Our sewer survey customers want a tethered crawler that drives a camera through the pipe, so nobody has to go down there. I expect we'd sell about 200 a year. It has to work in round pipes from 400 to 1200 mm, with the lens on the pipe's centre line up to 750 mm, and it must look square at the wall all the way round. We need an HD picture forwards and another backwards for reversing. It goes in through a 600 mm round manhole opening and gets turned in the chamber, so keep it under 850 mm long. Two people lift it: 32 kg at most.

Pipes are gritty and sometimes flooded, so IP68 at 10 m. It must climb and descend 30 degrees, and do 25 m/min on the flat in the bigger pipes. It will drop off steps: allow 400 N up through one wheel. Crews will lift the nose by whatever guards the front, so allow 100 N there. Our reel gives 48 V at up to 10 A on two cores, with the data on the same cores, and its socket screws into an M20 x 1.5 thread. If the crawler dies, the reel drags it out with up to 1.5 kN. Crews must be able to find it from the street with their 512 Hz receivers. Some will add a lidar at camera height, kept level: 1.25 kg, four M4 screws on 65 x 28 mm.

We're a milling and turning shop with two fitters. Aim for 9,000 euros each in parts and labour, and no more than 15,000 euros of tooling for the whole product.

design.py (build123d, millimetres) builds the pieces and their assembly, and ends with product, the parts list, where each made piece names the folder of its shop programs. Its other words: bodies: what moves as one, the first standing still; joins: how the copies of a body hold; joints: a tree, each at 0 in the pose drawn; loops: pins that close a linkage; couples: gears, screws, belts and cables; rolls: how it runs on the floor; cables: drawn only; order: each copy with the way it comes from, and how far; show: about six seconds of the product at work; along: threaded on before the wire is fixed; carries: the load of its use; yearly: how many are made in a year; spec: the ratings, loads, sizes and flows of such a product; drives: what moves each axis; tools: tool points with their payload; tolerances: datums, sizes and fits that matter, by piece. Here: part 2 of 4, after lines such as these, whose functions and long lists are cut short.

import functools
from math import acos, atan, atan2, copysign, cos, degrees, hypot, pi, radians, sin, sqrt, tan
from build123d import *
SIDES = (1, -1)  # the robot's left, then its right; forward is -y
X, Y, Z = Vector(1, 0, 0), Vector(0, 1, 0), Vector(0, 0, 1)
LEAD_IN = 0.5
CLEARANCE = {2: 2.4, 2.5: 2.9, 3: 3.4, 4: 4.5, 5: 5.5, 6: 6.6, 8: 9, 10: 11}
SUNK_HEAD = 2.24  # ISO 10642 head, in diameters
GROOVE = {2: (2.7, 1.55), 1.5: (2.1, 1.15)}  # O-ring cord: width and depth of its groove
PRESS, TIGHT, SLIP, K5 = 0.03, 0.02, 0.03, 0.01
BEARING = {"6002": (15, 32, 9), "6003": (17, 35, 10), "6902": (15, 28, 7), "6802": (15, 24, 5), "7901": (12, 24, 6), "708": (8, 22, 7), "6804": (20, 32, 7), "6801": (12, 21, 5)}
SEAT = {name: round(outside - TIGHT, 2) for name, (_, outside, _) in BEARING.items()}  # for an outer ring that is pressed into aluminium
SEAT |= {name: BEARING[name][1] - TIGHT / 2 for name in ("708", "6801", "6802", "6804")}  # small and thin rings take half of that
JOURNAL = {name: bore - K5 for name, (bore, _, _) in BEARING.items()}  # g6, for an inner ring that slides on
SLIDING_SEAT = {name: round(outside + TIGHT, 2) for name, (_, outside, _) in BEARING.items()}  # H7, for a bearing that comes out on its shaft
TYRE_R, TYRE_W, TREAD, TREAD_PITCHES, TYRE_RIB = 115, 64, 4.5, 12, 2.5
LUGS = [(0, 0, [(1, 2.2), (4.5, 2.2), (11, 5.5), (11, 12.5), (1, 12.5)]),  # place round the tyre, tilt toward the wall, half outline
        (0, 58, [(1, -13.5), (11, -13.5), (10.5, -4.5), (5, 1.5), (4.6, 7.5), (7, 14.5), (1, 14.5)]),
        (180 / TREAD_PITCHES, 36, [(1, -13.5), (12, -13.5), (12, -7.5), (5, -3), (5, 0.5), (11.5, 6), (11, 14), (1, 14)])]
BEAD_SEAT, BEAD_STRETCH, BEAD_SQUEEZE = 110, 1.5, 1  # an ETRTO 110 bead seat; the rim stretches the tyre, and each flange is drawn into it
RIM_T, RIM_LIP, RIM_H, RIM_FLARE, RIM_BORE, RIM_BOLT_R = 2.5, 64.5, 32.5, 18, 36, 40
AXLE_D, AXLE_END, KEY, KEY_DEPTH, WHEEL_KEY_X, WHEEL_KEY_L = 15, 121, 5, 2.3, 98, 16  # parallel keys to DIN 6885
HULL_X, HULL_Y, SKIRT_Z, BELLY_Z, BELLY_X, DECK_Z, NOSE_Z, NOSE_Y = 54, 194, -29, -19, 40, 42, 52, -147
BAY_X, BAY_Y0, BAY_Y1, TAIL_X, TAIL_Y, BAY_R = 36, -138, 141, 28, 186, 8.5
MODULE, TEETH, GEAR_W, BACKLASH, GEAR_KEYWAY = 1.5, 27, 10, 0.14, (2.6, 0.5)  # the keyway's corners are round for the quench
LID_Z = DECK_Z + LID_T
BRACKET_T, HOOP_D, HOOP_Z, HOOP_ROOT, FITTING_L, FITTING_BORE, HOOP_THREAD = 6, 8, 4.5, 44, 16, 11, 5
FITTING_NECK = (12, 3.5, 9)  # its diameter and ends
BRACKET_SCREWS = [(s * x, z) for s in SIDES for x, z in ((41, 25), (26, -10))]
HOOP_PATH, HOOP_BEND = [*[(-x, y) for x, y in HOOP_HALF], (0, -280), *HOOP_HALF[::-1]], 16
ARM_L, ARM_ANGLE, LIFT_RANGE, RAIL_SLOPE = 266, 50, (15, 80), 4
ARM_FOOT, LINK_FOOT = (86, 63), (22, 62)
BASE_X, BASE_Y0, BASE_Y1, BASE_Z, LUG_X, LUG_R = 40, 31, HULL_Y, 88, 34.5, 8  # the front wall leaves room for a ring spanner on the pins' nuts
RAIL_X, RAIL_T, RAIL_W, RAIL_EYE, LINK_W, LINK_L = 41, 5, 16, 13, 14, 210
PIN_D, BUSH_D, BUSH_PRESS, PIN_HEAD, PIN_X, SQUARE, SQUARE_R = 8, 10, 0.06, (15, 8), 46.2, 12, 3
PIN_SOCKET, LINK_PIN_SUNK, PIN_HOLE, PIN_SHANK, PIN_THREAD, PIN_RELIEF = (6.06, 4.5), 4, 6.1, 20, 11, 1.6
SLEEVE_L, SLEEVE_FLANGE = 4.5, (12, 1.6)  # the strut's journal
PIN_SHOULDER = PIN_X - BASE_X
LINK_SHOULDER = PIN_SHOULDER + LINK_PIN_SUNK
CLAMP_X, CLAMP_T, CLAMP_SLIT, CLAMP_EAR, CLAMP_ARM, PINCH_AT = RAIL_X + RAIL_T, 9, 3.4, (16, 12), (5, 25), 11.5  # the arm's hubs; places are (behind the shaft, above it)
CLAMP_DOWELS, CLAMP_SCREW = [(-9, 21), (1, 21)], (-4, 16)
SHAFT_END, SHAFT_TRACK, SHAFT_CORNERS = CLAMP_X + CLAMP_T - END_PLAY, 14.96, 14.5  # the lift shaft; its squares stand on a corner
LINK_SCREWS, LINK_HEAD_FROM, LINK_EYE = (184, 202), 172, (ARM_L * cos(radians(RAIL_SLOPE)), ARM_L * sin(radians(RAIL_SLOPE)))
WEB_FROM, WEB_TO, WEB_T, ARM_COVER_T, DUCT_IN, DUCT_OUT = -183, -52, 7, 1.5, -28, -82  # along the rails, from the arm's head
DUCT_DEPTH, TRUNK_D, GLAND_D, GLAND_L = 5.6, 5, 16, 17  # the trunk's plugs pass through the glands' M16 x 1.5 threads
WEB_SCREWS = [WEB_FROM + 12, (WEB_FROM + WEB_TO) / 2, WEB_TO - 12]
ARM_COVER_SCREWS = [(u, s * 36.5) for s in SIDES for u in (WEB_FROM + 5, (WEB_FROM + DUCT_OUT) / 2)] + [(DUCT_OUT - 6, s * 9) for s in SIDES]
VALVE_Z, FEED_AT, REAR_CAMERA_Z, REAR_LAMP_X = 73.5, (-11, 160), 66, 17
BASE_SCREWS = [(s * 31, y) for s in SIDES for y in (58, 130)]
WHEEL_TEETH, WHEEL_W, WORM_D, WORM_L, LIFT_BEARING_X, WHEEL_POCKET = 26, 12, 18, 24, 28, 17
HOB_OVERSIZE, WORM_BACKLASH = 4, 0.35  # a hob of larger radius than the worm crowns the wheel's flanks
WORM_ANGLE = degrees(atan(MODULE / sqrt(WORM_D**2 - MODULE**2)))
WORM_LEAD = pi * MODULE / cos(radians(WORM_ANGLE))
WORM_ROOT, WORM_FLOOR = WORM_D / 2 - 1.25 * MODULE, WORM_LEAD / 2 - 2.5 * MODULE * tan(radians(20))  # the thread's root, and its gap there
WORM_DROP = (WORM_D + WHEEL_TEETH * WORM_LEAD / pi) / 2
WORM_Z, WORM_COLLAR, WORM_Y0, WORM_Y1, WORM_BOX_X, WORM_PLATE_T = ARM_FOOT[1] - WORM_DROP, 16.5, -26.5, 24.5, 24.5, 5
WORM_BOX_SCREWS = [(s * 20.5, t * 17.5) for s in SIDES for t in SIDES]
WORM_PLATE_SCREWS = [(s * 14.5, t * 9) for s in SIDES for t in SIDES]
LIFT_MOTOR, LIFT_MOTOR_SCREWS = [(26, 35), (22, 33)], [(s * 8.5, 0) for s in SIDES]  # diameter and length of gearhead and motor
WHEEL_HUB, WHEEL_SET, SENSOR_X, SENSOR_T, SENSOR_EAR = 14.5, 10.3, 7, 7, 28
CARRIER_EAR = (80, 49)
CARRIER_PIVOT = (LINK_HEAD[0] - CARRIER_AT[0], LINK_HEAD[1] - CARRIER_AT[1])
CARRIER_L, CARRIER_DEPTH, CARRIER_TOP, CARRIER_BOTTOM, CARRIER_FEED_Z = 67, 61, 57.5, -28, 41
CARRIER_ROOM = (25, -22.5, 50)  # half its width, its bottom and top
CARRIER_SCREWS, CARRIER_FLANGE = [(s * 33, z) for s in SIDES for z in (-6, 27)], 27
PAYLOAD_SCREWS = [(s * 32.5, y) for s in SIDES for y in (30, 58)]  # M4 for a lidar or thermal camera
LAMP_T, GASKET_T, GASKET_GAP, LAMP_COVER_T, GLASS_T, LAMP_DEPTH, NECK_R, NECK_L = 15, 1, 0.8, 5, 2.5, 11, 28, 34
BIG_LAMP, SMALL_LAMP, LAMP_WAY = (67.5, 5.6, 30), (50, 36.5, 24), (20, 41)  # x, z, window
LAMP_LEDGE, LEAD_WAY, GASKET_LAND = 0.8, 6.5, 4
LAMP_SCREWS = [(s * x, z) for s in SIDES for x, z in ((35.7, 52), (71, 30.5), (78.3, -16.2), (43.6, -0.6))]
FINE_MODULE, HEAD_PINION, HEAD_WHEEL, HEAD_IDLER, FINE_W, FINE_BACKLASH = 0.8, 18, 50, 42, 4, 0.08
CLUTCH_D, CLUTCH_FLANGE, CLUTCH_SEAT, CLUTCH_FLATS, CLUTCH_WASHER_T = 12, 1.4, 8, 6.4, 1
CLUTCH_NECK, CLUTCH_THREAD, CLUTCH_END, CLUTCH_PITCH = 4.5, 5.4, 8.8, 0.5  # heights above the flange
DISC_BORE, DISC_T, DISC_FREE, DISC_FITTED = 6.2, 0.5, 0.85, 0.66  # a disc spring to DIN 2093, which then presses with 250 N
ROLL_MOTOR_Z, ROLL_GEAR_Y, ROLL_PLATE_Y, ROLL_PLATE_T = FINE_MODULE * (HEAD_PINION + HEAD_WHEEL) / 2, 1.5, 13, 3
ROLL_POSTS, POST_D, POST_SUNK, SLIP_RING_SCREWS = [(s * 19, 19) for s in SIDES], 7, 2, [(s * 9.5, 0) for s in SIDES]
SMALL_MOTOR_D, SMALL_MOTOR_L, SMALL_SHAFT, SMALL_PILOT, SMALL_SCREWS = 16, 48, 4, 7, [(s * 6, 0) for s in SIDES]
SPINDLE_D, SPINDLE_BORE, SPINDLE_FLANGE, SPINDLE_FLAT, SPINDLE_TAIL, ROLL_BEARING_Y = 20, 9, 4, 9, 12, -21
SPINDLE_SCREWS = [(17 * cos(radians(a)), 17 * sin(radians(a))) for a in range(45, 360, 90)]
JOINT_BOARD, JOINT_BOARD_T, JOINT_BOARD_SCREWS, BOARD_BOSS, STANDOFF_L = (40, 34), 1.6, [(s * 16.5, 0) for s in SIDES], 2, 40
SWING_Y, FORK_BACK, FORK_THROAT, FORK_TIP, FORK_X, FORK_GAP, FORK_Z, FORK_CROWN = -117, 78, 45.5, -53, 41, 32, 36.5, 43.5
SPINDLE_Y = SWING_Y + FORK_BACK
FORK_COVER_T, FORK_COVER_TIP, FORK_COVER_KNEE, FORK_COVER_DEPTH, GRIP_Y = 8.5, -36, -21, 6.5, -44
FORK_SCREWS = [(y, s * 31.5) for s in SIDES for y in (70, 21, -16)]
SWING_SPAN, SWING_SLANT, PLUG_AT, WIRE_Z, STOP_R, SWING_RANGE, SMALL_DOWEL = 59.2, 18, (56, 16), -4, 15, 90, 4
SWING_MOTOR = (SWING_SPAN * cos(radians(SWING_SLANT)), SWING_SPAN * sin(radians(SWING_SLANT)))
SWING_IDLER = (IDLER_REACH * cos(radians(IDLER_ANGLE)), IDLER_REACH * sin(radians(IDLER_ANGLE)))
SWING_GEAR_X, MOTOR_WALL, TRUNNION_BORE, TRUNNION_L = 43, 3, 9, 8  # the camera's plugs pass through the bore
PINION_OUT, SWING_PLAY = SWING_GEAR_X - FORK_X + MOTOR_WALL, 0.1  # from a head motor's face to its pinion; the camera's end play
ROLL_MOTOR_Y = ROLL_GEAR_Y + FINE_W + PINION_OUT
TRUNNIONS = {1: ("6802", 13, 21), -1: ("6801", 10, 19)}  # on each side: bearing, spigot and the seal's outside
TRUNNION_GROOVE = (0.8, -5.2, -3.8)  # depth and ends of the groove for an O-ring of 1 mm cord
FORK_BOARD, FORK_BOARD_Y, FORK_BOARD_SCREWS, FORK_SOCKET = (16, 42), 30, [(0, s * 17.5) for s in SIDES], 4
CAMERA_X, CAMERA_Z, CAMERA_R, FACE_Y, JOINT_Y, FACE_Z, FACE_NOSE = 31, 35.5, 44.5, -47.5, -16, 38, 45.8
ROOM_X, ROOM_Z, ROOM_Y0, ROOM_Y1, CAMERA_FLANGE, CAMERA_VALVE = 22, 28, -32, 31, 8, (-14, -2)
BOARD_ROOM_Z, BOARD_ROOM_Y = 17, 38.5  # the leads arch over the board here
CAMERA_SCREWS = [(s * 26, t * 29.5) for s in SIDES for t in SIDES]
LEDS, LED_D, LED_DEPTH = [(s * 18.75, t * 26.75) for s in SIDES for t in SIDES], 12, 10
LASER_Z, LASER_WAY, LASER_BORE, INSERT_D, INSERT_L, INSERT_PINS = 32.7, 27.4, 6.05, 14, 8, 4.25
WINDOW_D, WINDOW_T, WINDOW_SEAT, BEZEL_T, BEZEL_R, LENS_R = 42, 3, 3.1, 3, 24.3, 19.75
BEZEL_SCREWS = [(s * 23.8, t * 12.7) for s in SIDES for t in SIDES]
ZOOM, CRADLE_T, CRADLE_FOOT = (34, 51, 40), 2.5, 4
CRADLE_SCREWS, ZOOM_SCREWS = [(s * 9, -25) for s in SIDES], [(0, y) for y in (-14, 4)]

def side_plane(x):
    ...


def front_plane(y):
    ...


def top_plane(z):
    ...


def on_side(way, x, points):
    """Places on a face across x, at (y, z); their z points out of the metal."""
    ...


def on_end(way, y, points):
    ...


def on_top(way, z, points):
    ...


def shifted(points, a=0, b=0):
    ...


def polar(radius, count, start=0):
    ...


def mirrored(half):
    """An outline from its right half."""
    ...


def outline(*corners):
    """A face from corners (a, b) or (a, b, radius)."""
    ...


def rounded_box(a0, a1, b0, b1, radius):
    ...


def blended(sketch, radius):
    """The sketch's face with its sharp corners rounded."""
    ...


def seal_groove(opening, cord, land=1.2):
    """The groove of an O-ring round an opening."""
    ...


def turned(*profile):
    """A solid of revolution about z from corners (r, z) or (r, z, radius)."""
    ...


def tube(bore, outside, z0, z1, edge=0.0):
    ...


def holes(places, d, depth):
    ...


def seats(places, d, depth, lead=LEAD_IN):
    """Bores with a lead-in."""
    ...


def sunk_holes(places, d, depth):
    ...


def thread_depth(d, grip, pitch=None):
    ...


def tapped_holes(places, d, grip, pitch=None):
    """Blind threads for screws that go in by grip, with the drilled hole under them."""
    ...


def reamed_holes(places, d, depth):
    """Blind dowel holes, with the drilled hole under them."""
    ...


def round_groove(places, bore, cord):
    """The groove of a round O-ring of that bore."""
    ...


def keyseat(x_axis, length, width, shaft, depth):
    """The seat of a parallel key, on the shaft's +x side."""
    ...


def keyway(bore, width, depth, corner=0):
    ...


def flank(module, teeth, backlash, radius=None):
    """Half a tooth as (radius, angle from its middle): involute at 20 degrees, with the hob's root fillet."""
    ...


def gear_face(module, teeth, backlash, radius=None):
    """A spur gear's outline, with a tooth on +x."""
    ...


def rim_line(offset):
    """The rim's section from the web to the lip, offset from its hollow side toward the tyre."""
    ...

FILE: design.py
def make_tyre():
    """It is filled with foam, which the rim's two halves squeeze between their flanges."""
    _, knee, lip = rim_line(RIM_T)
    seat, centre = BEAD_SEAT / 2 - BEAD_STRETCH, TYRE_R - TYRE_W / 2
    shoulder = Vector(centre, 0) + Vector(1, 1).normalized() * (TYRE_W / 2 - TREAD)
    with BuildPart() as lugs:
        for turn, tilt, lug in LUGS:
            for t in SIDES:
                with BuildSketch(Plane(Rot(0, 0, turn) * Pos(centre, 0, 0) * Rot(0, -t * tilt, 0) * Plane.YZ.location)):
                    add([outline(*[(s * a, t * b) for a, b in lug]) for s in SIDES])
                extrude(amount=TYRE_W)
        Torus(centre, TYRE_W / 2, mode=Mode.INTERSECT)
    with BuildPart() as tyre:
        with BuildSketch(Plane.XZ):
            with BuildLine():
                ThreePointArc(shoulder, (TYRE_R - TREAD, 0), (shoulder.X, -shoulder.Y))
                for t in SIDES:
                    wall = TangentArc((shoulder.X, t * shoulder.Y), (lip[0] + 0.5, t * (lip[1] + BEAD_SQUEEZE)), tangent=(-1, t))
                    Polyline(wall @ 1, (seat + 4.5, t * (knee[1] + 1 + BEAD_SQUEEZE)), (seat, t * (knee[1] - 2.5)), (seat, 0))
            make_face()
        revolve(axis=Axis.Z)
        add(tube(2 * (TYRE_R - TREAD - 1), 2 * TYRE_R, -TYRE_RIB / 2, TYRE_RIB / 2))
        add([lug.transformed(rotate=(0, 0, k * 360 / TREAD_PITCHES)) for k in range(TREAD_PITCHES) for lug in lugs.part.solids()])
        ring = wall @ 0.9  # a thin ring on each wall shows that the bead is seated
        with Locations(*[(0, 0, t * (abs(ring.Y) - 0.4)) for t in SIDES]):
            Torus(ring.X, 0.9)
    return tyre.part


# ---------------------------------------------------------------- hoop

def make_hoop_bracket():
    with BuildPart() as bracket:
        with BuildSketch():
            add(outline(*mirrored([(HULL_X + 0.5, -15.5, 19), (HULL_X + 0.5, 31.5, 9), (33.5, 31.5, 7), (33.5, -5, 14)])))
        extrude(amount=BRACKET_T)
        holes(on_top(1, BRACKET_T, BRACKET_SCREWS), CLEARANCE[5], BRACKET_T)
        sunk_holes(on_top(-1, 0, [(s * HOOP_ROOT, HOOP_Z) for s in SIDES]), 5, BRACKET_T)
    return bracket.part


def make_hoop_fitting():
    bore, floor, hole = HOOP_D / 2 + 0.05, FITTING_L - FITTING_BORE, CLEARANCE[5] / 2
    with BuildPart() as fitting:
        add(turned((hole, 0), (8, 0), (8, FITTING_NECK[1]), (7, FITTING_NECK[1]), (7, FITTING_L - 1), (6, FITTING_L), (bore + LEAD_IN, FITTING_L), (bore, FITTING_L - LEAD_IN), (bore, floor), (hole, floor)))
        add(tube(FITTING_NECK[0], 16, *FITTING_NECK[1:]), mode=Mode.SUBTRACT)
    return fitting.part


def make_hoop():
    with BuildPart() as hoop:
        with BuildLine():
            FilletPolyline(*HOOP_PATH, radius=HOOP_BEND)
        with BuildSketch(Plane((*HOOP_PATH[0], 0), z_dir=-Y)):
            Circle(HOOP_D / 2)
        sweep()
        tapped_holes(on_end(1, 0, [(s * HOOP_ROOT, 0) for s in SIDES]), 5, HOOP_THREAD)
    return hoop.part


# ---------------------------------------------------------------- lift

def make_lift_base():
    """Its origin is on its underside, under the lift shaft."""
    y, high = ARM_FOOT[0], BASE_Z - LID_Z
    shaft, pin = (0, ARM_FOOT[1] - LID_Z), (LINK_FOOT[0] - y, LINK_FOOT[1] - LID_Z)
    front, back, feed = BASE_Y0 - y, BASE_Y1 - y, shifted([FEED_AT], b=-y)
    with BuildPart() as base:
        with BuildSketch(Plane.YZ):
            add(outline((front, 0), (back, 0), (back, high - 4), (back - 4, high), (front + 1.5, high), (front, high - 1.5)))
        extrude(amount=BASE_X, both=True)
        for s in SIDES:
            with BuildSketch(side_plane(s * LUG_X)):
                add(outline((front, 0), (front, pin[1] + LUG_R), (pin[0] - LUG_R, pin[1] + LUG_R, LUG_R), (pin[0] - LUG_R, 0)))
            extrude(amount=s * (BASE_X - LUG_X))
            seats(on_side(s, s * BASE_X, [pin]), PIN_HOLE, BASE_X - LUG_X, 0.15)
            seats(on_side(s, s * BASE_X, [shaft]), SLIDING_SEAT["6802"], BASE_X - LIFT_BEARING_X)
            holes(on_side(s, s * BASE_X, [shaft]), 21, BASE_X)
        with BuildSketch():  # worm wheel and potentiometer
            add(rounded_box(-15, 15, -24, 24, 5.5))
        extrude(amount=high - 3, mode=Mode.SUBTRACT)
        with BuildSketch():
            add(rounded_box(3, 15, 12, 55, 5.5))
        extrude(amount=shaft[1] + 1, mode=Mode.SUBTRACT)
        tapped_holes(on_top(-1, shaft[1] + 1, [(SENSOR_X + SENSOR_T / 2, SENSOR_EAR)]), 3, 6)
        with BuildSketch():  # rear camera and lights
            add(rounded_box(-WORM_BOX_X - 0.5, WORM_BOX_X + 0.5, 42, back - 9, 7))
        extrude(amount=high - 6, mode=Mode.SUBTRACT)
        holes(on_end(1, back, [(0, REAR_CAMERA_Z - LID_Z)]), 16, 12)  # M16 x 1.5
        holes(on_end(1, back, [(s * REAR_LAMP_X, REAR_CAMERA_Z - LID_Z) for s in SIDES]), 10, 12)  # M10 x 1
        tapped_holes(on_end(-1, front, [(0, VALVE_Z - LID_Z)]), 16, 8, 1.5)
        holes(on_end(-1, front, [(0, VALVE_Z - LID_Z)]), 4.5, -front)
        holes(on_top(1, high, feed), GLAND_D, 6)  # M16 x 1.5
        tapped_holes(on_top(-1, 0, shifted(BASE_SCREWS, b=-y)), 5, 10)
        tapped_holes(on_top(-1, 0, WORM_BOX_SCREWS), 4, 7.5)
    return base.part


def make_lift_shaft():
    """The bearings pass over the seals' tracks without touching them, and are pressed on by their inner rings."""
    seat = LIFT_BEARING_X + BEARING["6802"][2]
    half = [((AXLE_D + K5) / 2, seat), (SHAFT_TRACK / 2, seat + 1), (SHAFT_TRACK / 2, CLAMP_X - 1), (SHAFT_CORNERS / 2, CLAMP_X), (0, CLAMP_X)]  # the seals slide on over the cones
    with BuildPart() as shaft:
        add(turned(*half, *[(r, -z) for r, z in half[::-1]]))
        with BuildSketch():
            Rectangle(SQUARE - TIGHT, SQUARE - TIGHT, rotation=45 - ARM_ANGLE)
            Circle(SHAFT_CORNERS / 2, mode=Mode.INTERSECT)
        extrude(amount=SHAFT_END, both=True)
        add(keyseat(0, 28, KEY, AXLE_D, 3), mode=Mode.SUBTRACT)
        for s in SIDES:
            tapped_holes(on_top(s, s * SHAFT_END, [(0, 0)]), 6, 10.2)
    return shaft.part


def make_arm_hub():
    """A steel clamp that its screw draws shut on the shaft's square; two dowels take the torque on into the rail. x points to the rear, y up the rail's crank."""
    (ear_x, ear_y), (arm_x, arm_y), r, tilt = CLAMP_EAR, CLAMP_ARM, RAIL_EYE, radians(LIFT_RANGE[1] - ARM_ANGLE)
    with BuildPart() as hub:
        with BuildSketch():  # the ear slopes underneath, to clear the lid with the lift up
            add(outline((-r, -r, r), (r * tan(tilt / 2), -r, r), (ear_x, ear_x * tan(tilt) - r / cos(tilt), 2), (ear_x, ear_y, 0.5), (arm_x, ear_y, 2.1), (arm_x, arm_y, 4), (-r, arm_y, 4)))
            RectangleRounded(SQUARE, SQUARE, 1.8, rotation=45, mode=Mode.SUBTRACT)
            add(rounded_box(0, ear_x, -CLAMP_SLIT / 2, CLAMP_SLIT / 2, 0), mode=Mode.SUBTRACT)
        extrude(amount=CLAMP_T / 2, both=True)
        for s in SIDES:  # one hub serves either side
            seats(on_top(s, s * CLAMP_T / 2, CLAMP_DOWELS), SMALL_DOWEL - TIGHT, CLAMP_T, 0.3)
        holes(on_top(1, CLAMP_T / 2, [CLAMP_SCREW]), 3, CLAMP_T)  # M3
        holes(on_end(1, ear_y, [(PINCH_AT, 0)]), CLEARANCE[5], ear_y)
        holes(on_end(1, 0, [(PINCH_AT, 0)]), 5, r)  # M5
    return hub.part


def make_worm_wheel():
    """A gear maker's wheel, hobbed radially: its throat wraps the worm, so that the flanks meet along a line."""
    radius, half = WORM_DROP - WORM_D / 2, WHEEL_W / 2
    side = [(r * cos(pi / WHEEL_TEETH - a), r * sin(pi / WHEEL_TEETH - a)) for r, a in flank(MODULE, WHEEL_TEETH, WORM_BACKLASH, radius)]
    side = [side[0], *side[2:], (side[-1][0] + 1, side[-1][1] + 0.6)]
    worm_axis = Axis((WORM_DROP + HOB_OVERSIZE, 0, 0), (0, cos(radians(WORM_ANGLE)), -sin(radians(WORM_ANGLE))))
    section = outline(*side, *[(a, -b) for a, b in side[::-1]]).rotate(Axis.X, -WORM_ANGLE)
    gap = Solid.revolve(section.rotate(worm_axis, -55), 110, worm_axis)
    with BuildPart() as wheel:
        add(turned((0, -half), (radius - 1, -half), (radius + 1.4 * MODULE, 2.5 - half), (radius + 1.4 * MODULE, half - 2.5), (radius - 1, half), (14, half), (14, WHEEL_HUB), (0, WHEEL_HUB)))
        Torus(WORM_DROP, WORM_D / 2 - MODULE, mode=Mode.SUBTRACT)
        with PolarLocations(0, WHEEL_TEETH, 180 / WHEEL_TEETH):
            add(gap, mode=Mode.SUBTRACT)
        seats(on_top(1, WHEEL_HUB, [(0, 0)]), AXLE_D + SLIP, WHEEL_HUB + WHEEL_W)  # F7: it slides along the k5 shaft until its set screw is tightened
        seats(on_top(-1, -half, [(0, 0)]), AXLE_D + SLIP, WHEEL_W)
        with BuildSketch():
            add(keyway(AXLE_D, KEY, KEY_DEPTH))
        extrude(amount=WHEEL_HUB, both=True, mode=Mode.SUBTRACT)
        holes(on_side(-1, -14, [(0, WHEEL_SET)]), 4, 14)  # M4
    return wheel.part


def make_worm():
    tip, front, rear = WORM_D / 2 + MODULE, BEARING["708"], BEARING["7901"]
    z0, z1, half = -WORM_COLLAR - front[2], WORM_COLLAR + rear[2], WORM_L / 2
    a, b = (front[0] + K5 / 2) / 2, (rear[0] + K5) / 2
    wide = WORM_FLOOR / 2 + (tip + 0.3 - WORM_ROOT) * tan(radians(20))
    with BuildPart() as turn:
        with BuildSketch(Plane.XZ):
            Polygon((WORM_ROOT, -WORM_FLOOR / 2), (tip + 0.3, -wide), (tip + 0.3, wide), (WORM_ROOT, WORM_FLOOR / 2), align=None)
        sweep(path=Edge.make_helix(WORM_LEAD, WORM_LEAD, WORM_D / 2), is_frenet=True)
    with BuildPart() as worm:
        add(turned((0, z0), (a - LEAD_IN, z0), (a, z0 + LEAD_IN), (a, -WORM_COLLAR), (6, -WORM_COLLAR), (6, -half), (tip, -half), (tip, half),
                   (7, half), (7, WORM_COLLAR), (b, WORM_COLLAR), (b, z1 - LEAD_IN), (b - LEAD_IN, z1), (0, z1)))
        for k in range(-3, 3):
            add(turn.part.moved(Pos(0, 0, k * WORM_LEAD)), mode=Mode.SUBTRACT)
        with BuildSketch(top_plane(z1)):  # takes the motor's tang
            Rectangle(4.1, 14)
        extrude(amount=-5, mode=Mode.SUBTRACT)
    return worm.part


def make_worm_carrier():
    top = LID_Z - WORM_Z
    with BuildPart() as box:
        with BuildSketch(top_plane(-15)):
            add(rounded_box(-WORM_BOX_X, WORM_BOX_X, WORM_Y0, WORM_Y1, 1.5))
        extrude(amount=top + 15)
        with BuildSketch(top_plane(top)):  # the wheel dips in here, its tips 1 clear of the ends
            add(rounded_box(-15, 15, -WHEEL_POCKET, WHEEL_POCKET, 3.5))
        extrude(amount=-6, mode=Mode.SUBTRACT)
        back = on_end(1, WORM_Y1, [(0, 0)])
        seats(back, SEAT["7901"], WORM_Y1 - WORM_COLLAR)
        holes(back, SEAT["708"], WORM_Y1 + WORM_COLLAR + BEARING["708"][2])
        holes(back, 16, WORM_Y1 - WORM_Y0)
        holes(on_top(1, top, WORM_BOX_SCREWS), CLEARANCE[4], top + 15)
        tapped_holes(on_end(1, WORM_Y1, WORM_PLATE_SCREWS), 3, 5)
    return box.part


def make_lift_motor_plate():
    spigot = WORM_Y1 - WORM_COLLAR - BEARING["7901"][2] - 0.1  # leaves the worm its end play
    with BuildPart() as plate:
        with BuildSketch():
            RectangleRounded(37, 26, 3)
        extrude(amount=WORM_PLATE_T)
        add(tube(0, BEARING["7901"][1] - 0.1, -spigot, 0))
        holes(on_top(-1, -spigot, [(0, 0)]), 20.5, 1)
        seats(on_top(1, WORM_PLATE_T, [(0, 0)]), 10.1, WORM_PLATE_T + spigot)
        holes(on_top(1, WORM_PLATE_T, WORM_PLATE_SCREWS), CLEARANCE[3], WORM_PLATE_T)
        holes(on_top(-1, -spigot, LIFT_MOTOR_SCREWS), CLEARANCE[2.5], WORM_PLATE_T + spigot)
        holes(on_top(-1, -spigot, LIFT_MOTOR_SCREWS), 5, spigot + 1.5)
    return plate.part


def along_rail(u, v):
    """From (along the rail's middle line, above it), counted from the arm's head, to the arm's own plane."""
    slope = radians(RAIL_SLOPE)
    return ARM_L + u * cos(slope) + v * sin(slope), v * cos(slope) - u * sin(slope)


def make_arm_rail():
    """x runs from the foot's pivot to the head's. It is cranked at the foot, to lie over the link when folded."""
    half, crank = RAIL_W / 2, radians(90 - ARM_ANGLE)
    leg = lambda up, across: (up * cos(crank) - across * sin(crank), up * sin(crank) + across * cos(crank))
    knee = lambda v, across: (v * cos(crank + radians(RAIL_SLOPE)) - ARM_L * sin(crank) - across) / sin(crank + radians(RAIL_SLOPE))
    screws = [along_rail(u, half - ARM_COVER_T - WEB_T / 2) for u in WEB_SCREWS] + [leg(*CLAMP_SCREW[::-1])]
    with BuildPart() as rail:
        with BuildSketch():
            add(outline((*leg(-RAIL_EYE, -RAIL_EYE), RAIL_EYE), (*along_rail(knee(-half, -RAIL_EYE), -half), 8), (*along_rail(half, -half), half), (*along_rail(half, half), half),
                        (*along_rail(knee(half, RAIL_EYE), half), 8), (*leg(-RAIL_EYE, RAIL_EYE), RAIL_EYE)))
        extrude(amount=RAIL_T / 2, both=True)
        for s in SIDES:  # one rail serves either side
            seats(on_top(s, s * RAIL_T / 2, [(ARM_L, 0)]), BUSH_D, RAIL_T, 0.3)
            seats(on_top(s, s * RAIL_T / 2, [(0, 0)]), AXLE_D, RAIL_T, 0.3)
            seats(on_top(s, s * RAIL_T / 2, [leg(b, a) for a, b in CLAMP_DOWELS]), SMALL_DOWEL - TIGHT, RAIL_T, 0.3)
            sunk_holes(on_top(s, s * RAIL_T / 2, screws), 3, RAIL_T)
    return rail.part


def make_arm_web():
    """x runs along the rails and ends at the arm's head, y runs across; the top is at z = 0."""
    start, end, low, half = WEB_FROM + 14, DUCT_OUT - 14, DUCT_IN - 3.5, 3.5
    with BuildPart() as web:
        with BuildSketch():
            add(rounded_box(WEB_FROM, WEB_TO, -RAIL_X, RAIL_X, 0))
        extrude(amount=-WEB_T)
        with BuildSketch():  # the cable's duct; beyond the cover the cable lifts out of it
            add(outline((WEB_FROM - 1, low), (end, low, 8), (end, -half, 6), (WEB_TO + 1, -half), (WEB_TO + 1, half), (end, half, 6), (end, -low, 8), (start, -low, 8),
                        (start, DUCT_IN + half, 6), (WEB_FROM - 1, DUCT_IN + half)))
        extrude(amount=-DUCT_DEPTH, mode=Mode.SUBTRACT)
        holes(on_top(1, 0, ARM_COVER_SCREWS), 3, WEB_T)  # M3
        for s in SIDES:
            tapped_holes(on_end(s, s * RAIL_X, [(u, -WEB_T / 2) for u in WEB_SCREWS]), 3, 5)
    return web.part


def make_arm_cover():
    with BuildPart() as cover:
        with BuildSketch():
            add(rounded_box(WEB_FROM, DUCT_OUT, 0.3 - RAIL_X, RAIL_X - 0.3, 2))
        extrude(amount=ARM_COVER_T)
        holes(on_top(1, ARM_COVER_T, ARM_COVER_SCREWS), CLEARANCE[3], ARM_COVER_T)
    return cover.part


def make_link():
    with BuildPart() as link:
        with BuildSketch():
            add(rounded_box(0, LINK_L, -LINK_W / 2, LINK_W / 2, 2))
            Circle(LUG_R)
        extrude(amount=RAIL_T)
        holes(on_top(1, RAIL_T, [(0, 0)]), BUSH_D, RAIL_T)
        holes(on_top(1, RAIL_T, [(u, 0) for u in LINK_SCREWS]), 4, RAIL_T)  # M4
    return link.part

def make_link_head():
    """It cranks the link up to the carrier, outside the arm's rail; x and y are the link's."""
    half, knee = LUG_R, LINK_SCREWS[-1] + 4
    way = (Vector(*LINK_EYE) - Vector(knee, 0)).normalized()
    up, lean = Vector(-way.Y, way.X) * half, half * way.Y / (1 + way.X)
    tip = Vector(*LINK_EYE) + way * half
    with BuildPart() as head:
        with BuildSketch():
            add(outline((LINK_HEAD_FROM, -half, 2), (knee + lean, -half, 30), (*tuple(tip - up)[:2], half), (*tuple(tip + up)[:2], half), (knee - lean, half, 14), (LINK_HEAD_FROM, half, 2)))
        extrude(amount=RAIL_T)
        holes(on_top(1, RAIL_T, [LINK_EYE]), BUSH_D, RAIL_T)
        holes(on_top(1, RAIL_T, [(u, 0) for u in LINK_SCREWS]), CLEARANCE[4], RAIL_T)
    return head.part


def shoulder_pin(end, *neck):
    """Its origin is under the head; neck leads from the M6 thread to the journal, which runs in a pressed-in bush with 0.05 of play."""
    head, high = PIN_HEAD
    with BuildPart() as pin:
        add(turned((0, end), (2.3, end), (3, end + 0.7), *neck, ((PIN_D - TIGHT) / 2, 0), (head / 2, 0), (head / 2, high - 0.8), (head / 2 - 0.8, high), (0, high)))
        with BuildSketch(top_plane(high)):
            RegularPolygon(PIN_SOCKET[0] / 2, 6, major_radius=False)
        extrude(amount=-PIN_SOCKET[1], mode=Mode.SUBTRACT)
    return pin.part


def make_pivot_pin():
    """The nut clamps lug and sleeve against its shoulder, so both bushes keep their end play. It is turned by its socket to 4 N m, while a spanner holds the nut."""
    return shoulder_pin(-PIN_SHOULDER - PIN_SHANK, (3, -PIN_SHOULDER), ((PIN_D - TIGHT) / 2, -PIN_SHOULDER))


def make_link_pin():
    r, z = (PIN_D - TIGHT) / 2, -LINK_SHOULDER
    return shoulder_pin(z - 9, (3, z - PIN_RELIEF), (2.3, z - PIN_RELIEF), (2.3, z), (r - 0.3, z), (r, z + 0.3))


def make_strut_sleeve():
    """The journal of a strut's eye; its origin is on the lug."""
    r, (flange, t) = (PIN_D - TIGHT) / 2, SLEEVE_FLANGE
    with BuildPart() as sleeve:
        add(turned((PIN_HOLE / 2, 0), (r - 0.1, 0), (r, 0.4), (r, SLEEVE_L), (flange / 2, SLEEVE_L), (flange / 2, SLEEVE_L + t), (PIN_HOLE / 2, SLEEVE_L + t)))
    return sleeve.part


# ---------------------------------------------------------------- carrier and lamps

def carrier_room():
    x, low, high = CARRIER_ROOM
    return outline(*mirrored([(x, low, 12), (x, high, BAY_R)]))


def make_carrier():
    ear, r = CARRIER_EAR, CARRIER_TOP - CARRIER_EAR[1]
    with BuildPart() as carrier:
        with BuildSketch(Plane.XZ):
            add(outline(*mirrored([(24, CARRIER_BOTTOM, 4), (BASE_X, -10, 4), (BASE_X, CARRIER_TOP)])))
        extrude(amount=-CARRIER_L)
        for s in SIDES:
            with BuildSketch(side_plane(s * LUG_X)):
                add(outline((CARRIER_L, ear[1] - r), (ear[0] + r, ear[1] - r, r), (ear[0] + r, CARRIER_TOP, r), (CARRIER_L, CARRIER_TOP)))
            extrude(amount=s * (BASE_X - LUG_X))
            with Locations(*on_side(s, s * BASE_X, [CARRIER_PIVOT])):
                add(tube(0, 2 * LUG_R, 0, RAIL_T))
            seats(on_side(s, s * BASE_X, [ear]), PIN_HOLE, BASE_X - LUG_X, 0.15)
            seats(on_side(s, s * (BASE_X + RAIL_T), [CARRIER_PIVOT]), PIN_D, LINK_PIN_SUNK, 0.3)  # the pin's shoulder takes the link's load, not its thread
            tapped_holes(on_side(s, s * (BASE_X + RAIL_T - LINK_PIN_SUNK), [CARRIER_PIVOT]), 6, 9)
        with BuildSketch(Plane.XZ):  # roll drive
            add(carrier_room())
        extrude(amount=-CARRIER_DEPTH, mode=Mode.SUBTRACT)
        with BuildSketch(Plane.XZ):
            add(seal_groove(carrier_room(), 1.5))
        extrude(amount=-GROOVE[1.5][1], mode=Mode.SUBTRACT)
        holes(on_end(1, CARRIER_L, CARRIER_SCREWS), 8, CARRIER_L - CARRIER_FLANGE)
        holes(on_end(-1, 0, CARRIER_SCREWS), CLEARANCE[4], CARRIER_FLANGE)
        holes(on_end(1, CARRIER_L, [(0, CARRIER_FEED_Z)]), GLAND_D, CARRIER_L - CARRIER_DEPTH)  # M16 x 1.5
        tapped_holes(on_top(1, CARRIER_TOP, PAYLOAD_SCREWS), 4, 6)
    return carrier.part


def lamp_outline():
    return outline(*mirrored([(24, -33, 10), (44, -16, 6), (69, -16, 4), (76, -22, 5.5), (84.2, -22, 5.5), (84.2, -8.8, 5), (94.2, 5.4, 22), (59, CARRIER_TOP, 22)]))


def lamps():
    return [(s * x, z, d) for x, z, d in (BIG_LAMP, SMALL_LAMP) for s in SIDES]


def lamp_room(side, wall):
    """One side's lamp bores and the way for their leads, with a wall of that width round them."""
    stops = [Vector(side * p[0], p[1]) for p in (BIG_LAMP, SMALL_LAMP, LAMP_WAY)]
    with BuildSketch() as room:
        for stop, lamp in zip(stops, (BIG_LAMP, SMALL_LAMP)):
            with Locations(stop):
                Circle(lamp[2] / 2 - LAMP_LEDGE + wall)
        for a, b in zip(stops, stops[1:]):
            SlotCenterPoint((a + b) / 2, b, LEAD_WAY + 2 * wall)
    return blended(room.sketch, 1.5) if wall else room.sketch.face()


def make_lamp_housing():
    outer, width = SEAT["6804"], BEARING["6804"][2]
    with BuildPart() as housing:
        with BuildSketch(Plane.XZ):
            add(lamp_outline())
        extrude(amount=LAMP_T)
        with Locations(*on_end(-1, 0, [(0, 0)])):
            add(turned((0, 0), (NECK_R, 0), (NECK_R, NECK_L - 1.5), (NECK_R - 1.5, NECK_L), (0, NECK_L)))
        seats(on_end(-1, -NECK_L, [(0, 0)]), outer, NECK_L + ROLL_BEARING_Y)
        seats(on_end(1, 0, [(0, 0)]), outer, width)
        holes(on_end(1, 0, [(0, 0)]), 29, NECK_L)
        holes(on_end(1, 0, [(0, ROLL_MOTOR_Z)]), CLUTCH_D + 2, 4.5)  # for the clutch's nut
        for s in SIDES:  # the gaskets lie in recesses, so that the cover seats on metal
            for wall, depth in ((0, LAMP_DEPTH), (GASKET_LAND + 0.5, GASKET_GAP)):
                with BuildSketch(front_plane(-LAMP_T)):
                    add(lamp_room(s, wall))
                extrude(amount=-depth, mode=Mode.SUBTRACT)
            holes(on_end(1, 0, [(s * LAMP_WAY[0], LAMP_WAY[1])]), 5.5, LAMP_T - LAMP_DEPTH)
        tapped_holes(on_end(-1, -LAMP_T, LAMP_SCREWS), 4, 7)
        tapped_holes(on_end(1, 0, CARRIER_SCREWS), 4, 8)
        seats(on_end(1, 0, ROLL_POSTS), POST_D, POST_SUNK, 0.3)  # they locate the roll plate
        tapped_holes(on_end(1, -POST_SUNK, ROLL_POSTS), 3, 7)
    return housing.part


def make_lamp_gasket():
    with BuildPart() as gasket:
        with BuildSketch():
            add(lamp_room(1, GASKET_LAND))
            for x, z, d in (BIG_LAMP, SMALL_LAMP):
                with Locations((x, z)):
                    Circle(d / 2 - LAMP_LEDGE, mode=Mode.SUBTRACT)
        extrude(amount=GASKET_T)
    return gasket.part


def make_lamp_cover():
    with BuildPart() as cover:
        with BuildSketch():
            add(lamp_outline())
        extrude(amount=LAMP_COVER_T)
        chamfer(cover.faces().sort_by(Axis.Z)[-1].edges(), 0.8)
        seats(on_top(-1, 0, [(0, 0)]), 2 * NECK_R + 0.3, LAMP_COVER_T)
        for x, z, d in lamps():
            seats(on_top(1, LAMP_COVER_T, [(x, z)]), d, LAMP_COVER_T, 2)
            holes(on_top(-1, 0, [(x, z)]), d + 2.1, GLASS_T)
        sunk_holes(on_top(1, LAMP_COVER_T, LAMP_SCREWS), 4, LAMP_COVER_T)
    return cover.part


def make_roll_plate():
    """It carries all that plugs together in the carrier: the motor in a cup, the slip ring, and the board on two standoffs."""
    back, motor, wall = ROLL_PLATE_Y + ROLL_PLATE_T, [(0, ROLL_MOTOR_Z)], ROLL_MOTOR_Y - MOTOR_WALL
    with BuildPart() as plate:
        with BuildSketch(front_plane(back)):
            add(outline(*mirrored([(21, -9, 4), (23.5, 14, 4), (23.5, 24, 4), (9, 38, 4)])))
        extrude(amount=ROLL_PLATE_T)
        with Locations(*on_end(1, 0, ROLL_POSTS)):
            add(tube(0, POST_D - SLIP, -POST_SUNK, ROLL_PLATE_Y))
        with Locations(*on_end(1, 0, motor)):
            add(tube(0, SMALL_MOTOR_D + 4, wall, ROLL_PLATE_Y))
        holes(on_end(1, back, ROLL_POSTS), CLEARANCE[3], back + POST_SUNK)
        seats(on_end(1, back, [(0, 0)]), 12.6, ROLL_PLATE_T, 0.3)
        seats(on_end(1, back, motor), SMALL_MOTOR_D + 0.5, back - ROLL_MOTOR_Y)
        seats(on_end(1, ROLL_MOTOR_Y, motor), SMALL_PILOT + 0.1, MOTOR_WALL, 0.3)
        sunk_holes(on_end(-1, wall, shifted(SMALL_SCREWS, b=ROLL_MOTOR_Z)), 2, MOTOR_WALL)
        sunk_holes(on_end(-1, ROLL_PLATE_Y, JOINT_BOARD_SCREWS), 2.5, ROLL_PLATE_T)
        holes(on_end(1, back, SLIP_RING_SCREWS), 2, ROLL_PLATE_T)  # M2
    return plate.part


def make_spindle():
    r, bore, seat, end = SPINDLE_D / 2, SPINDLE_BORE / 2, ROLL_BEARING_Y - BEARING["6804"][2] - SPINDLE_Y, SPINDLE_TAIL - SPINDLE_Y
    with BuildPart() as spindle:
        add(turned((bore, -2), (7.48, -2), (7.98, -1.5), (7.98, 0), (22, 0), (22, SPINDLE_FLANGE - LEAD_IN), (22 - LEAD_IN, SPINDLE_FLANGE), (r + 1, SPINDLE_FLANGE), (r + 1, seat - LEAD_IN),
                   (r + 1 - LEAD_IN, seat), (JOURNAL["6804"] / 2, seat), (JOURNAL["6804"] / 2, end - 0.8), (r - 0.8, end), (bore, end)))
        with BuildSketch(top_plane(end)):  # a flat for the gear
            add(rounded_box(SPINDLE_FLAT, r + 1, -r, r, 0))
        extrude(amount=-SPINDLE_TAIL, mode=Mode.SUBTRACT)
        with BuildSketch(top_plane(end)):  # lets the purge gas past the slip ring, into the carrier
            SlotCenterPoint((-bore + 1, 0), (-bore - 0.7, 0), 3.4)
        extrude(amount=-9, mode=Mode.SUBTRACT)
        sunk_holes(on_top(1, SPINDLE_FLANGE, SPINDLE_SCREWS), 3, SPINDLE_FLANGE)
    return spindle.part


def make_roll_spacer():
    """It stands between the inner rings, so that the nut clamps them without loading the balls."""
    with BuildPart() as spacer:
        add(tube(SPINDLE_D + 0.1, 23.5, 0, -ROLL_BEARING_Y - BEARING["6804"][2], 0.3))
    return spacer.part


def fine_gear(teeth):
    with BuildPart() as gear:
        with BuildSketch():
            add(gear_face(FINE_MODULE, teeth, FINE_BACKLASH))
        extrude(amount=FINE_W)
    return gear.part


def make_roll_gear():
    with BuildPart() as gear:
        add(fine_gear(HEAD_WHEEL))
        add(tube(0, 23.5, -ROLL_GEAR_Y, 0))
        with BuildSketch(top_plane(FINE_W)):
            Circle(SPINDLE_D / 2 + SLIP)
            add(rounded_box(SPINDLE_FLAT + SLIP, SPINDLE_D, -SPINDLE_D, SPINDLE_D, 0), mode=Mode.SUBTRACT)
        extrude(amount=-FINE_W - ROLL_GEAR_Y, mode=Mode.SUBTRACT)
    return gear.part


def make_head_pinion():
    """It is loose on the clutch's hub, and driven by its two faces."""
    with BuildPart() as gear:
        add(fine_gear(HEAD_PINION))
        for s, z in zip(SIDES, (FINE_W, 0)):
            seats(on_top(s, z, [(0, 0)]), CLUTCH_SEAT, FINE_W, 0.2)
    return gear.part


def make_clutch_hub():
    """A disc spring squeezes the pinion between its flange and a keyed washer. The nut is set to slip at 0.38 N m: 1.05 at the axis, and 42 MPa in the idler's teeth."""
    bore, r, seat = SMALL_SHAFT / 2, CLUTCH_D / 2, (CLUTCH_SEAT - SLIP) / 2
    with BuildPart() as hub:
        add(turned((bore, -CLUTCH_FLANGE), (r, -CLUTCH_FLANGE), (r, 0), (seat, 0), (seat, CLUTCH_NECK), (3, CLUTCH_NECK), (3, CLUTCH_END - 0.3), (2.7, CLUTCH_END), (bore, CLUTCH_END)))
        with BuildSketch(top_plane(CLUTCH_NECK)):  # two flats for the washer
            add([rounded_box(-r, r, *sorted((s * CLUTCH_FLATS / 2, s * r)), 0) for s in SIDES])
        extrude(amount=-CLUTCH_WASHER_T, mode=Mode.SUBTRACT)
        holes(on_side(1, seat, [(0, FINE_W / 2)]), 2, seat)  # M2
    return hub.part


def make_clutch_washer():
    """It turns with the hub, so that slipping doesn't work the nut."""
    with BuildSketch() as hole:
        Circle(CLUTCH_SEAT / 2 + 0.1)
        Rectangle(CLUTCH_D, CLUTCH_FLATS + 0.2, mode=Mode.INTERSECT)
    with BuildPart() as washer:
        with BuildSketch():
            Circle(CLUTCH_D / 2)
            add(hole.sketch, mode=Mode.SUBTRACT)
        extrude(amount=CLUTCH_WASHER_T)
    return washer.part


# ---------------------------------------------------------------- head

def make_fork():
    slot = (SWING_MOTOR[0], (SWING_MOTOR[1] + WIRE_Z) / 2)
    with BuildPart() as fork:
        with BuildSketch(Plane.YZ):
            half = [(FORK_TIP, FORK_Z, 4), (FORK_THROAT - 5, FORK_Z, 6), (FORK_THROAT + 2, FORK_CROWN, 3), (FORK_BACK - 5, FORK_CROWN, 3), (FORK_BACK, FORK_Z - 1, 3)]
            add(outline(*half, *[(y, -z, r) for y, z, r in half[::-1]]))
        extrude(amount=FORK_X, both=True)
        with BuildSketch(Plane.XZ):
            add(outline(*mirrored([(26, -FORK_CROWN), (FORK_X - 3, -FORK_Z, 6), (FORK_X, -FORK_Z), (FORK_X, FORK_Z), (FORK_X - 3, FORK_Z, 6), (26, FORK_CROWN)])))
        extrude(amount=FORK_BACK, both=True, mode=Mode.INTERSECT)
        with BuildSketch():
            add(outline(*mirrored([(FORK_X - 1.5, FORK_TIP), (FORK_X, FORK_TIP + 1.5), (FORK_X, FORK_BACK)])[:-1], (1.5 - FORK_X, FORK_TIP), (-FORK_GAP - 1.5, FORK_TIP), (-FORK_GAP, FORK_TIP + 1.5),
                        (-FORK_GAP, FORK_THROAT, 5.5), (FORK_GAP, FORK_THROAT, 5.5), (FORK_GAP, FORK_TIP + 1.5), (FORK_GAP + 1.5, FORK_TIP)))
        extrude(amount=FORK_CROWN + 1, both=True, mode=Mode.INTERSECT)
        for s in SIDES:
            axis = on_side(s, s * FORK_X, [(0, 0)])
            size, _, seal = TRUNNIONS[s]
            seats(axis, SEAT[size], BEARING[size][2], 0.3)
            holes(axis, seal, BEARING[size][2] + 3)
            holes(axis, BEARING[size][0] + 1, FORK_X - FORK_GAP)
            tapped_holes(on_side(s, s * FORK_X, FORK_SCREWS), 3, 6)
            with BuildSketch(side_plane(s * FORK_X)):  # finger grooves and threads for accessories
                with Locations((GRIP_Y, 0)):
                    SlotOverall(46, 8.4, rotation=90)
            extrude(amount=-s * 2.5, mode=Mode.SUBTRACT)
            chamfer([e for e in fork.edges(Select.LAST) if abs(e.center().X - s * FORK_X) < 1e-3 and abs(e.center().Y - GRIP_Y) < 4.3 and abs(e.center().Z) < 24], 1)
            tapped_holes(on_side(s, s * FORK_X, [(GRIP_Y, t * 29) for t in SIDES]), 2.5, 4)
        with BuildSketch(side_plane(FORK_X)):  # swing motor and wires
            with Locations(slot):
                SlotCenterToCenter(SWING_MOTOR[1] - WIRE_Z, SMALL_MOTOR_D + 1.4, rotation=90)
        extrude(amount=-FORK_X + 2, mode=Mode.SUBTRACT)
        holes(on_side(1, FORK_X, [SWING_MOTOR]), SMALL_MOTOR_D + 1, 2 * FORK_X - MOTOR_WALL)
        tapped_holes(on_side(1, FORK_X, shifted(FORK_BOARD_SCREWS, FORK_BOARD_Y)), 2, 3.4)
        holes(on_side(-1, -FORK_X, [(SWING_MOTOR[0], WIRE_Z)]), 14, FORK_X + 2)
        holes(on_side(-1, -FORK_X, [SWING_MOTOR]), SMALL_PILOT + 0.1, MOTOR_WALL)
        sunk_holes(on_side(-1, -FORK_X, shifted(SMALL_SCREWS, *SWING_MOTOR)), 2, MOTOR_WALL)
        reamed_holes(on_side(-1, -FORK_X, [SWING_IDLER]), SMALL_DOWEL - TIGHT, 5.8)
        with BuildSketch(side_plane(-FORK_X)):  # the swing stop's slot
            SlotArc(Edge.make_circle(STOP_R, start_angle=180 - SWING_RANGE, end_angle=180 + SWING_RANGE), SMALL_DOWEL + 0.4)
        extrude(amount=2.5, mode=Mode.SUBTRACT)
        back = on_end(1, FORK_BACK, [(0, 0)])
        seats(back, 16, 2.5)
        holes(back, SPINDLE_BORE, FORK_BACK - SWING_MOTOR[0])
        round_groove(back, 21, 1.5)
        tapped_holes(on_end(1, FORK_BACK, SPINDLE_SCREWS), 3, 6)
    return fork.part


def gear_room(deep):
    """The hollow of a fork cover: all of it, or the deep part that leaves a boss for the plug."""
    low = [(-22.5, -24.5, 22), (40, -24.5, 10), (46, -27.7, 10), (66, -27.7, 9.4)]
    corner = [(66, 6.3, 4.5), (52.5, 6.3, 5), (46.3, 12.5, 5), (46.3, 24.5, 7), (-22.5, 24.5, 22)]
    return outline(*low, *(corner if deep else [(x, -y, r) for x, y, r in low[::-1]]))


def make_fork_cover():
    """x runs back from the swing axis, z out of the fork; one cover serves either side."""
    t, pinion = FORK_COVER_T, (SWING_MOTOR[0], -SWING_MOTOR[1])
    with BuildPart() as cover:
        with BuildSketch():
            add(outline((FORK_COVER_TIP, -FORK_Z), (FORK_BACK, -FORK_Z, 8), (FORK_BACK, FORK_Z, 8), (FORK_COVER_TIP, FORK_Z)))
        extrude(amount=t)
        fillet(cover.faces().sort_by(Axis.Z)[-1].edges().sort_by(Axis.X)[1:], 6)
        with BuildSketch(Plane.XZ):
            add(outline((FORK_COVER_TIP, 0.5), (FORK_COVER_KNEE, t), (FORK_COVER_TIP, t)))
        extrude(amount=FORK_Z, both=True, mode=Mode.SUBTRACT)
        add(turned((0, t), (21.5, t), (19.5, t + 2), (0, t + 2)))
        with Locations(pinion):
            add(turned((0, t - 1), (12.1, t - 1), (12.1, t), (10.1, t, 2), (10.1, t + 4.5, 2), (0, t + 4.5)))
        with BuildSketch():  # room for the swing gears
            add(gear_room(False))
        extrude(amount=1.5, mode=Mode.SUBTRACT)
        with BuildSketch():
            add(gear_room(True))
        extrude(amount=FORK_COVER_DEPTH, mode=Mode.SUBTRACT)
        holes(on_top(-1, 0, [(0, 0)]), 34, t)
        holes(on_top(-1, 0, [pinion]), 13, t + 2.7)
        with BuildSketch():
            add(seal_groove(gear_room(False), 1.5))
        extrude(amount=GROOVE[1.5][1], mode=Mode.SUBTRACT)
        holes(on_top(1, t, FORK_SCREWS), 6, t - 4)
        holes(on_top(1, t, FORK_SCREWS), CLEARANCE[3], t)
        holes(on_top(1, t, [PLUG_AT]), 16.2, 1.5)
        holes(on_top(1, t, [PLUG_AT]), 10, t)  # M10 x 1
    return cover.part


def make_swing_gear():
    hub = FORK_X - SWING_GEAR_X
    with BuildPart() as gear:
        add(fine_gear(HEAD_WHEEL))
        add(turned((0, hub), (7.4, hub), (7.4, hub + 0.5), (11, hub + 0.5), (11, 0), (0, 0)))
        seats(on_top(1, FINE_W, [(0, 0)]), BEARING["6801"][0], FINE_W - hub, 0.3)
        holes(on_top(1, FINE_W, [(STOP_R, 0)]), SMALL_DOWEL - TIGHT, FINE_W)
    return gear.part


def make_swing_idler():
    with BuildPart() as gear:
        add(fine_gear(HEAD_IDLER))
        add(tube(0, 9, FORK_X - SWING_GEAR_X + 0.2, FINE_W + 0.3))
        holes(on_top(1, FINE_W + 0.3, [(0, 0)]), SMALL_DOWEL + 0.1, 2 * FINE_W)
    return gear.part


def trunnion(side, seat):
    """Its origin is on the camera housing's side; it slides through its bearing, and its head keeps that, or the gear that seat holds. A thread in the head takes a puller."""
    size, spigot, _ = TRUNNIONS[side]
    d, depth, z0, z1 = BEARING[size][0], *TRUNNION_GROOVE
    r, s, bearing = JOURNAL[size] / 2, (spigot + PRESS) / 2, FORK_X - CAMERA_X
    head = bearing + (seat or SWING_PLAY)
    gear = [(r, bearing), ((d + PRESS) / 2, bearing + 0.3), ((d + PRESS) / 2, head)] if seat else [(r, head)]
    with BuildPart() as pin:
        add(turned((0, -TRUNNION_L), (s - LEAD_IN, -TRUNNION_L), (s, LEAD_IN - TRUNNION_L), (s, 0), (r - 0.3, 0), (r, 0.3), *gear, (d / 2 + 1.4, head), (d / 2 + 1.4, head + 1.5), (0, head + 1.5)))
        add(tube(spigot - 2 * depth, d, z0, z1), mode=Mode.SUBTRACT)
        top = on_top(1, head + 1.5, [(0, 0)])
        if seat:
            tapped_holes(top, 5, 6)
        else:
            holes(top, TRUNNION_BORE, head + 1.5 + TRUNNION_L)
            holes(top, 10, thread_depth(10, 5, 1))  # M10 x 1
    return pin.part


def make_drive_trunnion():
    return trunnion(-1, SWING_GEAR_X + FINE_W - FORK_X)


def make_hollow_trunnion():
    return trunnion(1, 0)


def camera_room():
    return rounded_box(-ROOM_X, ROOM_X, -ROOM_Z, ROOM_Z, 8)


def make_camera_housing():
    with BuildPart() as housing:
        with BuildSketch(front_plane(JOINT_Y)):
            RectangleRounded(2 * CAMERA_X, 2 * CAMERA_Z, 10)
        extrude(amount=JOINT_Y - CAMERA_R)
        with Locations(*on_side(1, 0, [(0, 0)])):  # its back is a drum that turns in the fork's throat
            add(turned((0, -CAMERA_X), (CAMERA_R - 2.5, -CAMERA_X), (CAMERA_R, 2.5 - CAMERA_X), (CAMERA_R, CAMERA_X - 2.5), (CAMERA_R - 2.5, CAMERA_X), (0, CAMERA_X)), mode=Mode.INTERSECT)
        for s in SIDES:  # the corners are cut back for the screws
            with BuildSketch(side_plane(s * CAMERA_X)):
                add([rounded_box(JOINT_Y + CAMERA_FLANGE, CAMERA_R, *sorted((t * 25, t * CAMERA_R)), 1.6) for t in SIDES])
            extrude(amount=-s * 8.5, mode=Mode.SUBTRACT)
        with BuildSketch(front_plane(JOINT_Y)):
            add(camera_room())
        extrude(amount=JOINT_Y - ROOM_Y1, mode=Mode.SUBTRACT)
        with BuildSketch(front_plane(ROOM_Y1)):
            add(rounded_box(-ROOM_X, ROOM_X, -BOARD_ROOM_Z, BOARD_ROOM_Z, 6.5))
        extrude(amount=ROOM_Y1 - BOARD_ROOM_Y, mode=Mode.SUBTRACT)
        with BuildSketch(front_plane(JOINT_Y)):
            add(seal_groove(camera_room(), 1.5))
        extrude(amount=-GROOVE[1.5][1], mode=Mode.SUBTRACT)
        holes(on_end(-1, JOINT_Y, CAMERA_SCREWS), CLEARANCE[3], CAMERA_FLANGE)
        for s in SIDES:
            seats(on_side(s, s * CAMERA_X, [(0, 0)]), TRUNNIONS[s][1], CAMERA_X - ROOM_X, 0.3)
        holes(on_top(-1, -CAMERA_Z, [CAMERA_VALVE]), 10, 12)  # M10 x 1
    return housing.part


def led_way(x, z):
    return x * 0.89, z * 0.89


def make_camera_face():
    front = lambda points: on_end(-1, FACE_Y, points)
    lasers, wall = [(0, s * LASER_Z) for s in SIDES], ROOM_Y0 - FACE_Y
    with BuildPart() as face:
        with BuildSketch(front_plane(JOINT_Y)):
            add(outline(*mirrored([(0, -FACE_NOSE, 7), (12.5, -FACE_Z, 6), (CAMERA_X, -FACE_Z, 12), (CAMERA_X, FACE_Z, 12), (12.5, FACE_Z, 6), (0, FACE_NOSE, 7)])))
        extrude(amount=JOINT_Y - FACE_Y)
        chamfer(face.faces().sort_by(Axis.Y)[0].edges(), 0.6)
        with BuildSketch(front_plane(JOINT_Y)):
            add(camera_room())
        extrude(amount=JOINT_Y - ROOM_Y0, mode=Mode.SUBTRACT)
        holes(front([(0, 0)]), WINDOW_D + 0.2, WINDOW_SEAT)  # the bezel seats on metal, and the O-ring holds the window against it
        holes(front([(0, 0)]), 34, wall)
        round_groove(on_end(-1, FACE_Y + WINDOW_SEAT, [(0, 0)]), 37.5, 1.5)
        tapped_holes(front(BEZEL_SCREWS), 2.5, 5)
        holes(front(LEDS), LED_D + 0.1, 2)
        holes(front(LEDS), LED_D - 1.6, LED_DEPTH)
        holes(on_end(-1, FACE_Y + LED_DEPTH, [led_way(*p) for p in LEDS]), 2.5, wall - LED_DEPTH)
        holes(front(lasers), INSERT_D, INSERT_L + 1.6)  # M14 x 1
        holes(front(lasers), INSERT_D - 1, wall - 2)
        holes(on_end(-1, ROOM_Y0 - 2, [(0, s * LASER_WAY) for s in SIDES]), 2, 2)
        tapped_holes(on_end(1, JOINT_Y, CAMERA_SCREWS), 3, 6)
        tapped_holes(on_end(1, ROOM_Y0, CRADLE_SCREWS), 2.5, 4)
    return face.part


def make_bezel():
    with BuildSketch() as lobes:
        Circle(BEZEL_R)
        RectangleRounded(57, 36.6, 7)
    with BuildPart() as bezel:
        with BuildSketch():
            add(blended(lobes.sketch, 6))
        extrude(amount=BEZEL_T)
        chamfer(bezel.faces().sort_by(Axis.Z)[-1].edges(), 0.6)
        seats(on_top(1, BEZEL_T, [(0, 0)]), 2 * LENS_R, BEZEL_T, BEZEL_T - 0.5)
        sunk_holes(on_top(1, BEZEL_T, BEZEL_SCREWS), 2.5, BEZEL_T)
    return bezel.part


def make_laser_insert():
    """Its origin is on its face; it is screwed in flush with a pin spanner, on thread sealant that seals and locks it."""
    r = INSERT_D / 2
    with BuildPart() as insert:
        add(turned((2, 0), (r - 0.2, 0), (r, -0.2), (r, 0.7 - INSERT_L), (r - 0.7, -INSERT_L), (LASER_BORE / 2, -INSERT_L), (LASER_BORE / 2, -3), (2, -3)))
        holes(on_top(1, 0, polar(INSERT_PINS, 4)), 1.8, 2)
    return insert.part


def make_cradle():
    top = -ZOOM[2] / 2
    with BuildPart() as cradle:
        with BuildSketch(top_plane(top)):
            add(outline(*mirrored([(13, ROOM_Y0), (13, ROOM_Y0 + CRADLE_FOOT), (5, ROOM_Y0 + CRADLE_FOOT, 0), (5, 10, 3)])))
        extrude(amount=-CRADLE_T)
        with BuildSketch(front_plane(ROOM_Y0)):
            add(outline(*mirrored([(2.5, top - 4), (2.5, 0.3 - ROOM_Z), (13, 0.3 - ROOM_Z), (13, top)])))
        extrude(amount=-CRADLE_FOOT)
        holes(on_end(-1, ROOM_Y0, CRADLE_SCREWS), CLEARANCE[2.5], CRADLE_FOOT)
        holes(on_top(1, top, ZOOM_SCREWS), CLEARANCE[2], CRADLE_T)
    return cradle.part


# ---------------------------------------------------------------- bought parts

def shank(d, length, top=0):
    tip = min(0.12 * d, 0.6)
    return (0, -length), (d / 2 - tip, -length), (d / 2, tip - length), (d / 2, top)


def recessed(body, top, size, depth, cross=False):
    """A screw with its hexagon socket or cross recess."""
    with BuildPart() as screw:
        add(body)
        with BuildSketch(top_plane(top)):
            if cross:
                Rectangle(size, size / 5)
                Rectangle(size / 5, size)
            else:
                RegularPolygon(size / 2, 6, major_radius=False)
        extrude(amount=-depth, mode=Mode.SUBTRACT)
    return screw.part


HEX_KEY = {2: 1.5, 2.5: 2, 3: 2.5, 4: 3, 5: 4, 6: 5, 8: 6}


def cap_screw(d, length):  # ISO 4762
    r = {2.5: 4.5, 3: 5.5, 4: 7, 5: 8.5, 6: 10, 8: 13}[d] / 2
    return recessed(turned(*shank(d, length), (r, 0), (r, 0.9 * d), (0.9 * r, d), (0, d)), d, HEX_KEY[d], 0.55 * d)


def sunk_screw(d, length, cross=False):  # ISO 10642, or the same head with a cross recess
    r = SUNK_HEAD * d / 2
    return recessed(turned(*shank(d, length, d / 2 - r), (r, 0), (0, 0)), 0, 1.15 * d if cross else {3: 2, 4: 2.5, 5: 3}[d], 0.35 * d, cross)


def button_screw(d, length):  # ISO 7380
    r = 0.95 * d
    return recessed(turned(*shank(d, length), (r, 0), (r, 0.08 * d), (0.8 * r, 0.36 * d), (0.42 * r, 0.55 * d), (0, 0.55 * d)), 0.55 * d, {3: 2, 4: 2.5, 6: 4}[d], 0.33 * d)


def pan_screw(d, length):  # ISO 7045
    high = {2: 1.6, 2.5: 2.1}[d]
    return recessed(turned(*shank(d, length), (d, 0), (d, 0.45 * high), (0.6 * d, high), (0, high)), high, d, 0.55 * high, True)


def set_screw(d, length):  # ISO 4026
    return recessed(turned(*shank(d, length), (0, 0)), 0, d / 2, 0.39 * length)


def with_hexagon(body, across, z0, z1, bore=0):
    with BuildPart() as part:
        with BuildSketch(top_plane(z0)):
            RegularPolygon(across / 2, 6, major_radius=False)
            if bore:
                Circle(bore / 2, mode=Mode.SUBTRACT)
        extrude(amount=z1 - z0)
        add(body)
    return part.part


def hex_bolt(length):  # ISO 4017, M6
    return with_hexagon(turned(*shank(6, length), (0, 0)), 10, 0, 4)


def lock_nut():  # ISO 7040, M6
    return with_hexagon(turned((3, 5.2), (4.7, 5.2), (4, 7), (3, 7)), 10, 0, 5.2, 6)


def hexagon(across, height, bore):
    """A thin nut, or a standoff."""
    return with_hexagon(tube(bore, across - 1, 0, height), across, 0, height, bore)


def disc_spring():
    """At its free height."""
    return turned((CLUTCH_D / 2, 0), (CLUTCH_D / 2, DISC_T), (DISC_BORE / 2, DISC_FREE), (DISC_BORE / 2, DISC_FREE - DISC_T))


def dowel(d, length):  # ISO 8734
    return turned((0, 0), (0.4 * d, 0), (d / 2, 0.1 * d), (d / 2, length - 0.1 * d), (0.4 * d, length), (0, length))


def parallel_key(width, length, form="A"):  # DIN 6885: A has round ends, B square ones; it lies along z on the face x = 0
    with BuildPart() as key:
        with BuildSketch(Plane.YZ):
            if form == "A":
                SlotOverall(length - 0.1, width, rotation=90)
            else:
                Rectangle(width, length - 0.1)
        extrude(amount=width)
    return key.part


def e_clip():  # DIN 6799, size 9
    with BuildPart() as clip:
        add(tube(9, 18.5, 0, 1.1))
        with BuildSketch():
            add(outline((0, -3.8), (3, -3.8), (10, -6.5), (10, 6.5), (3, 3.8), (0, 3.8)))
        extrude(amount=1.1, mode=Mode.SUBTRACT)
    return clip.part
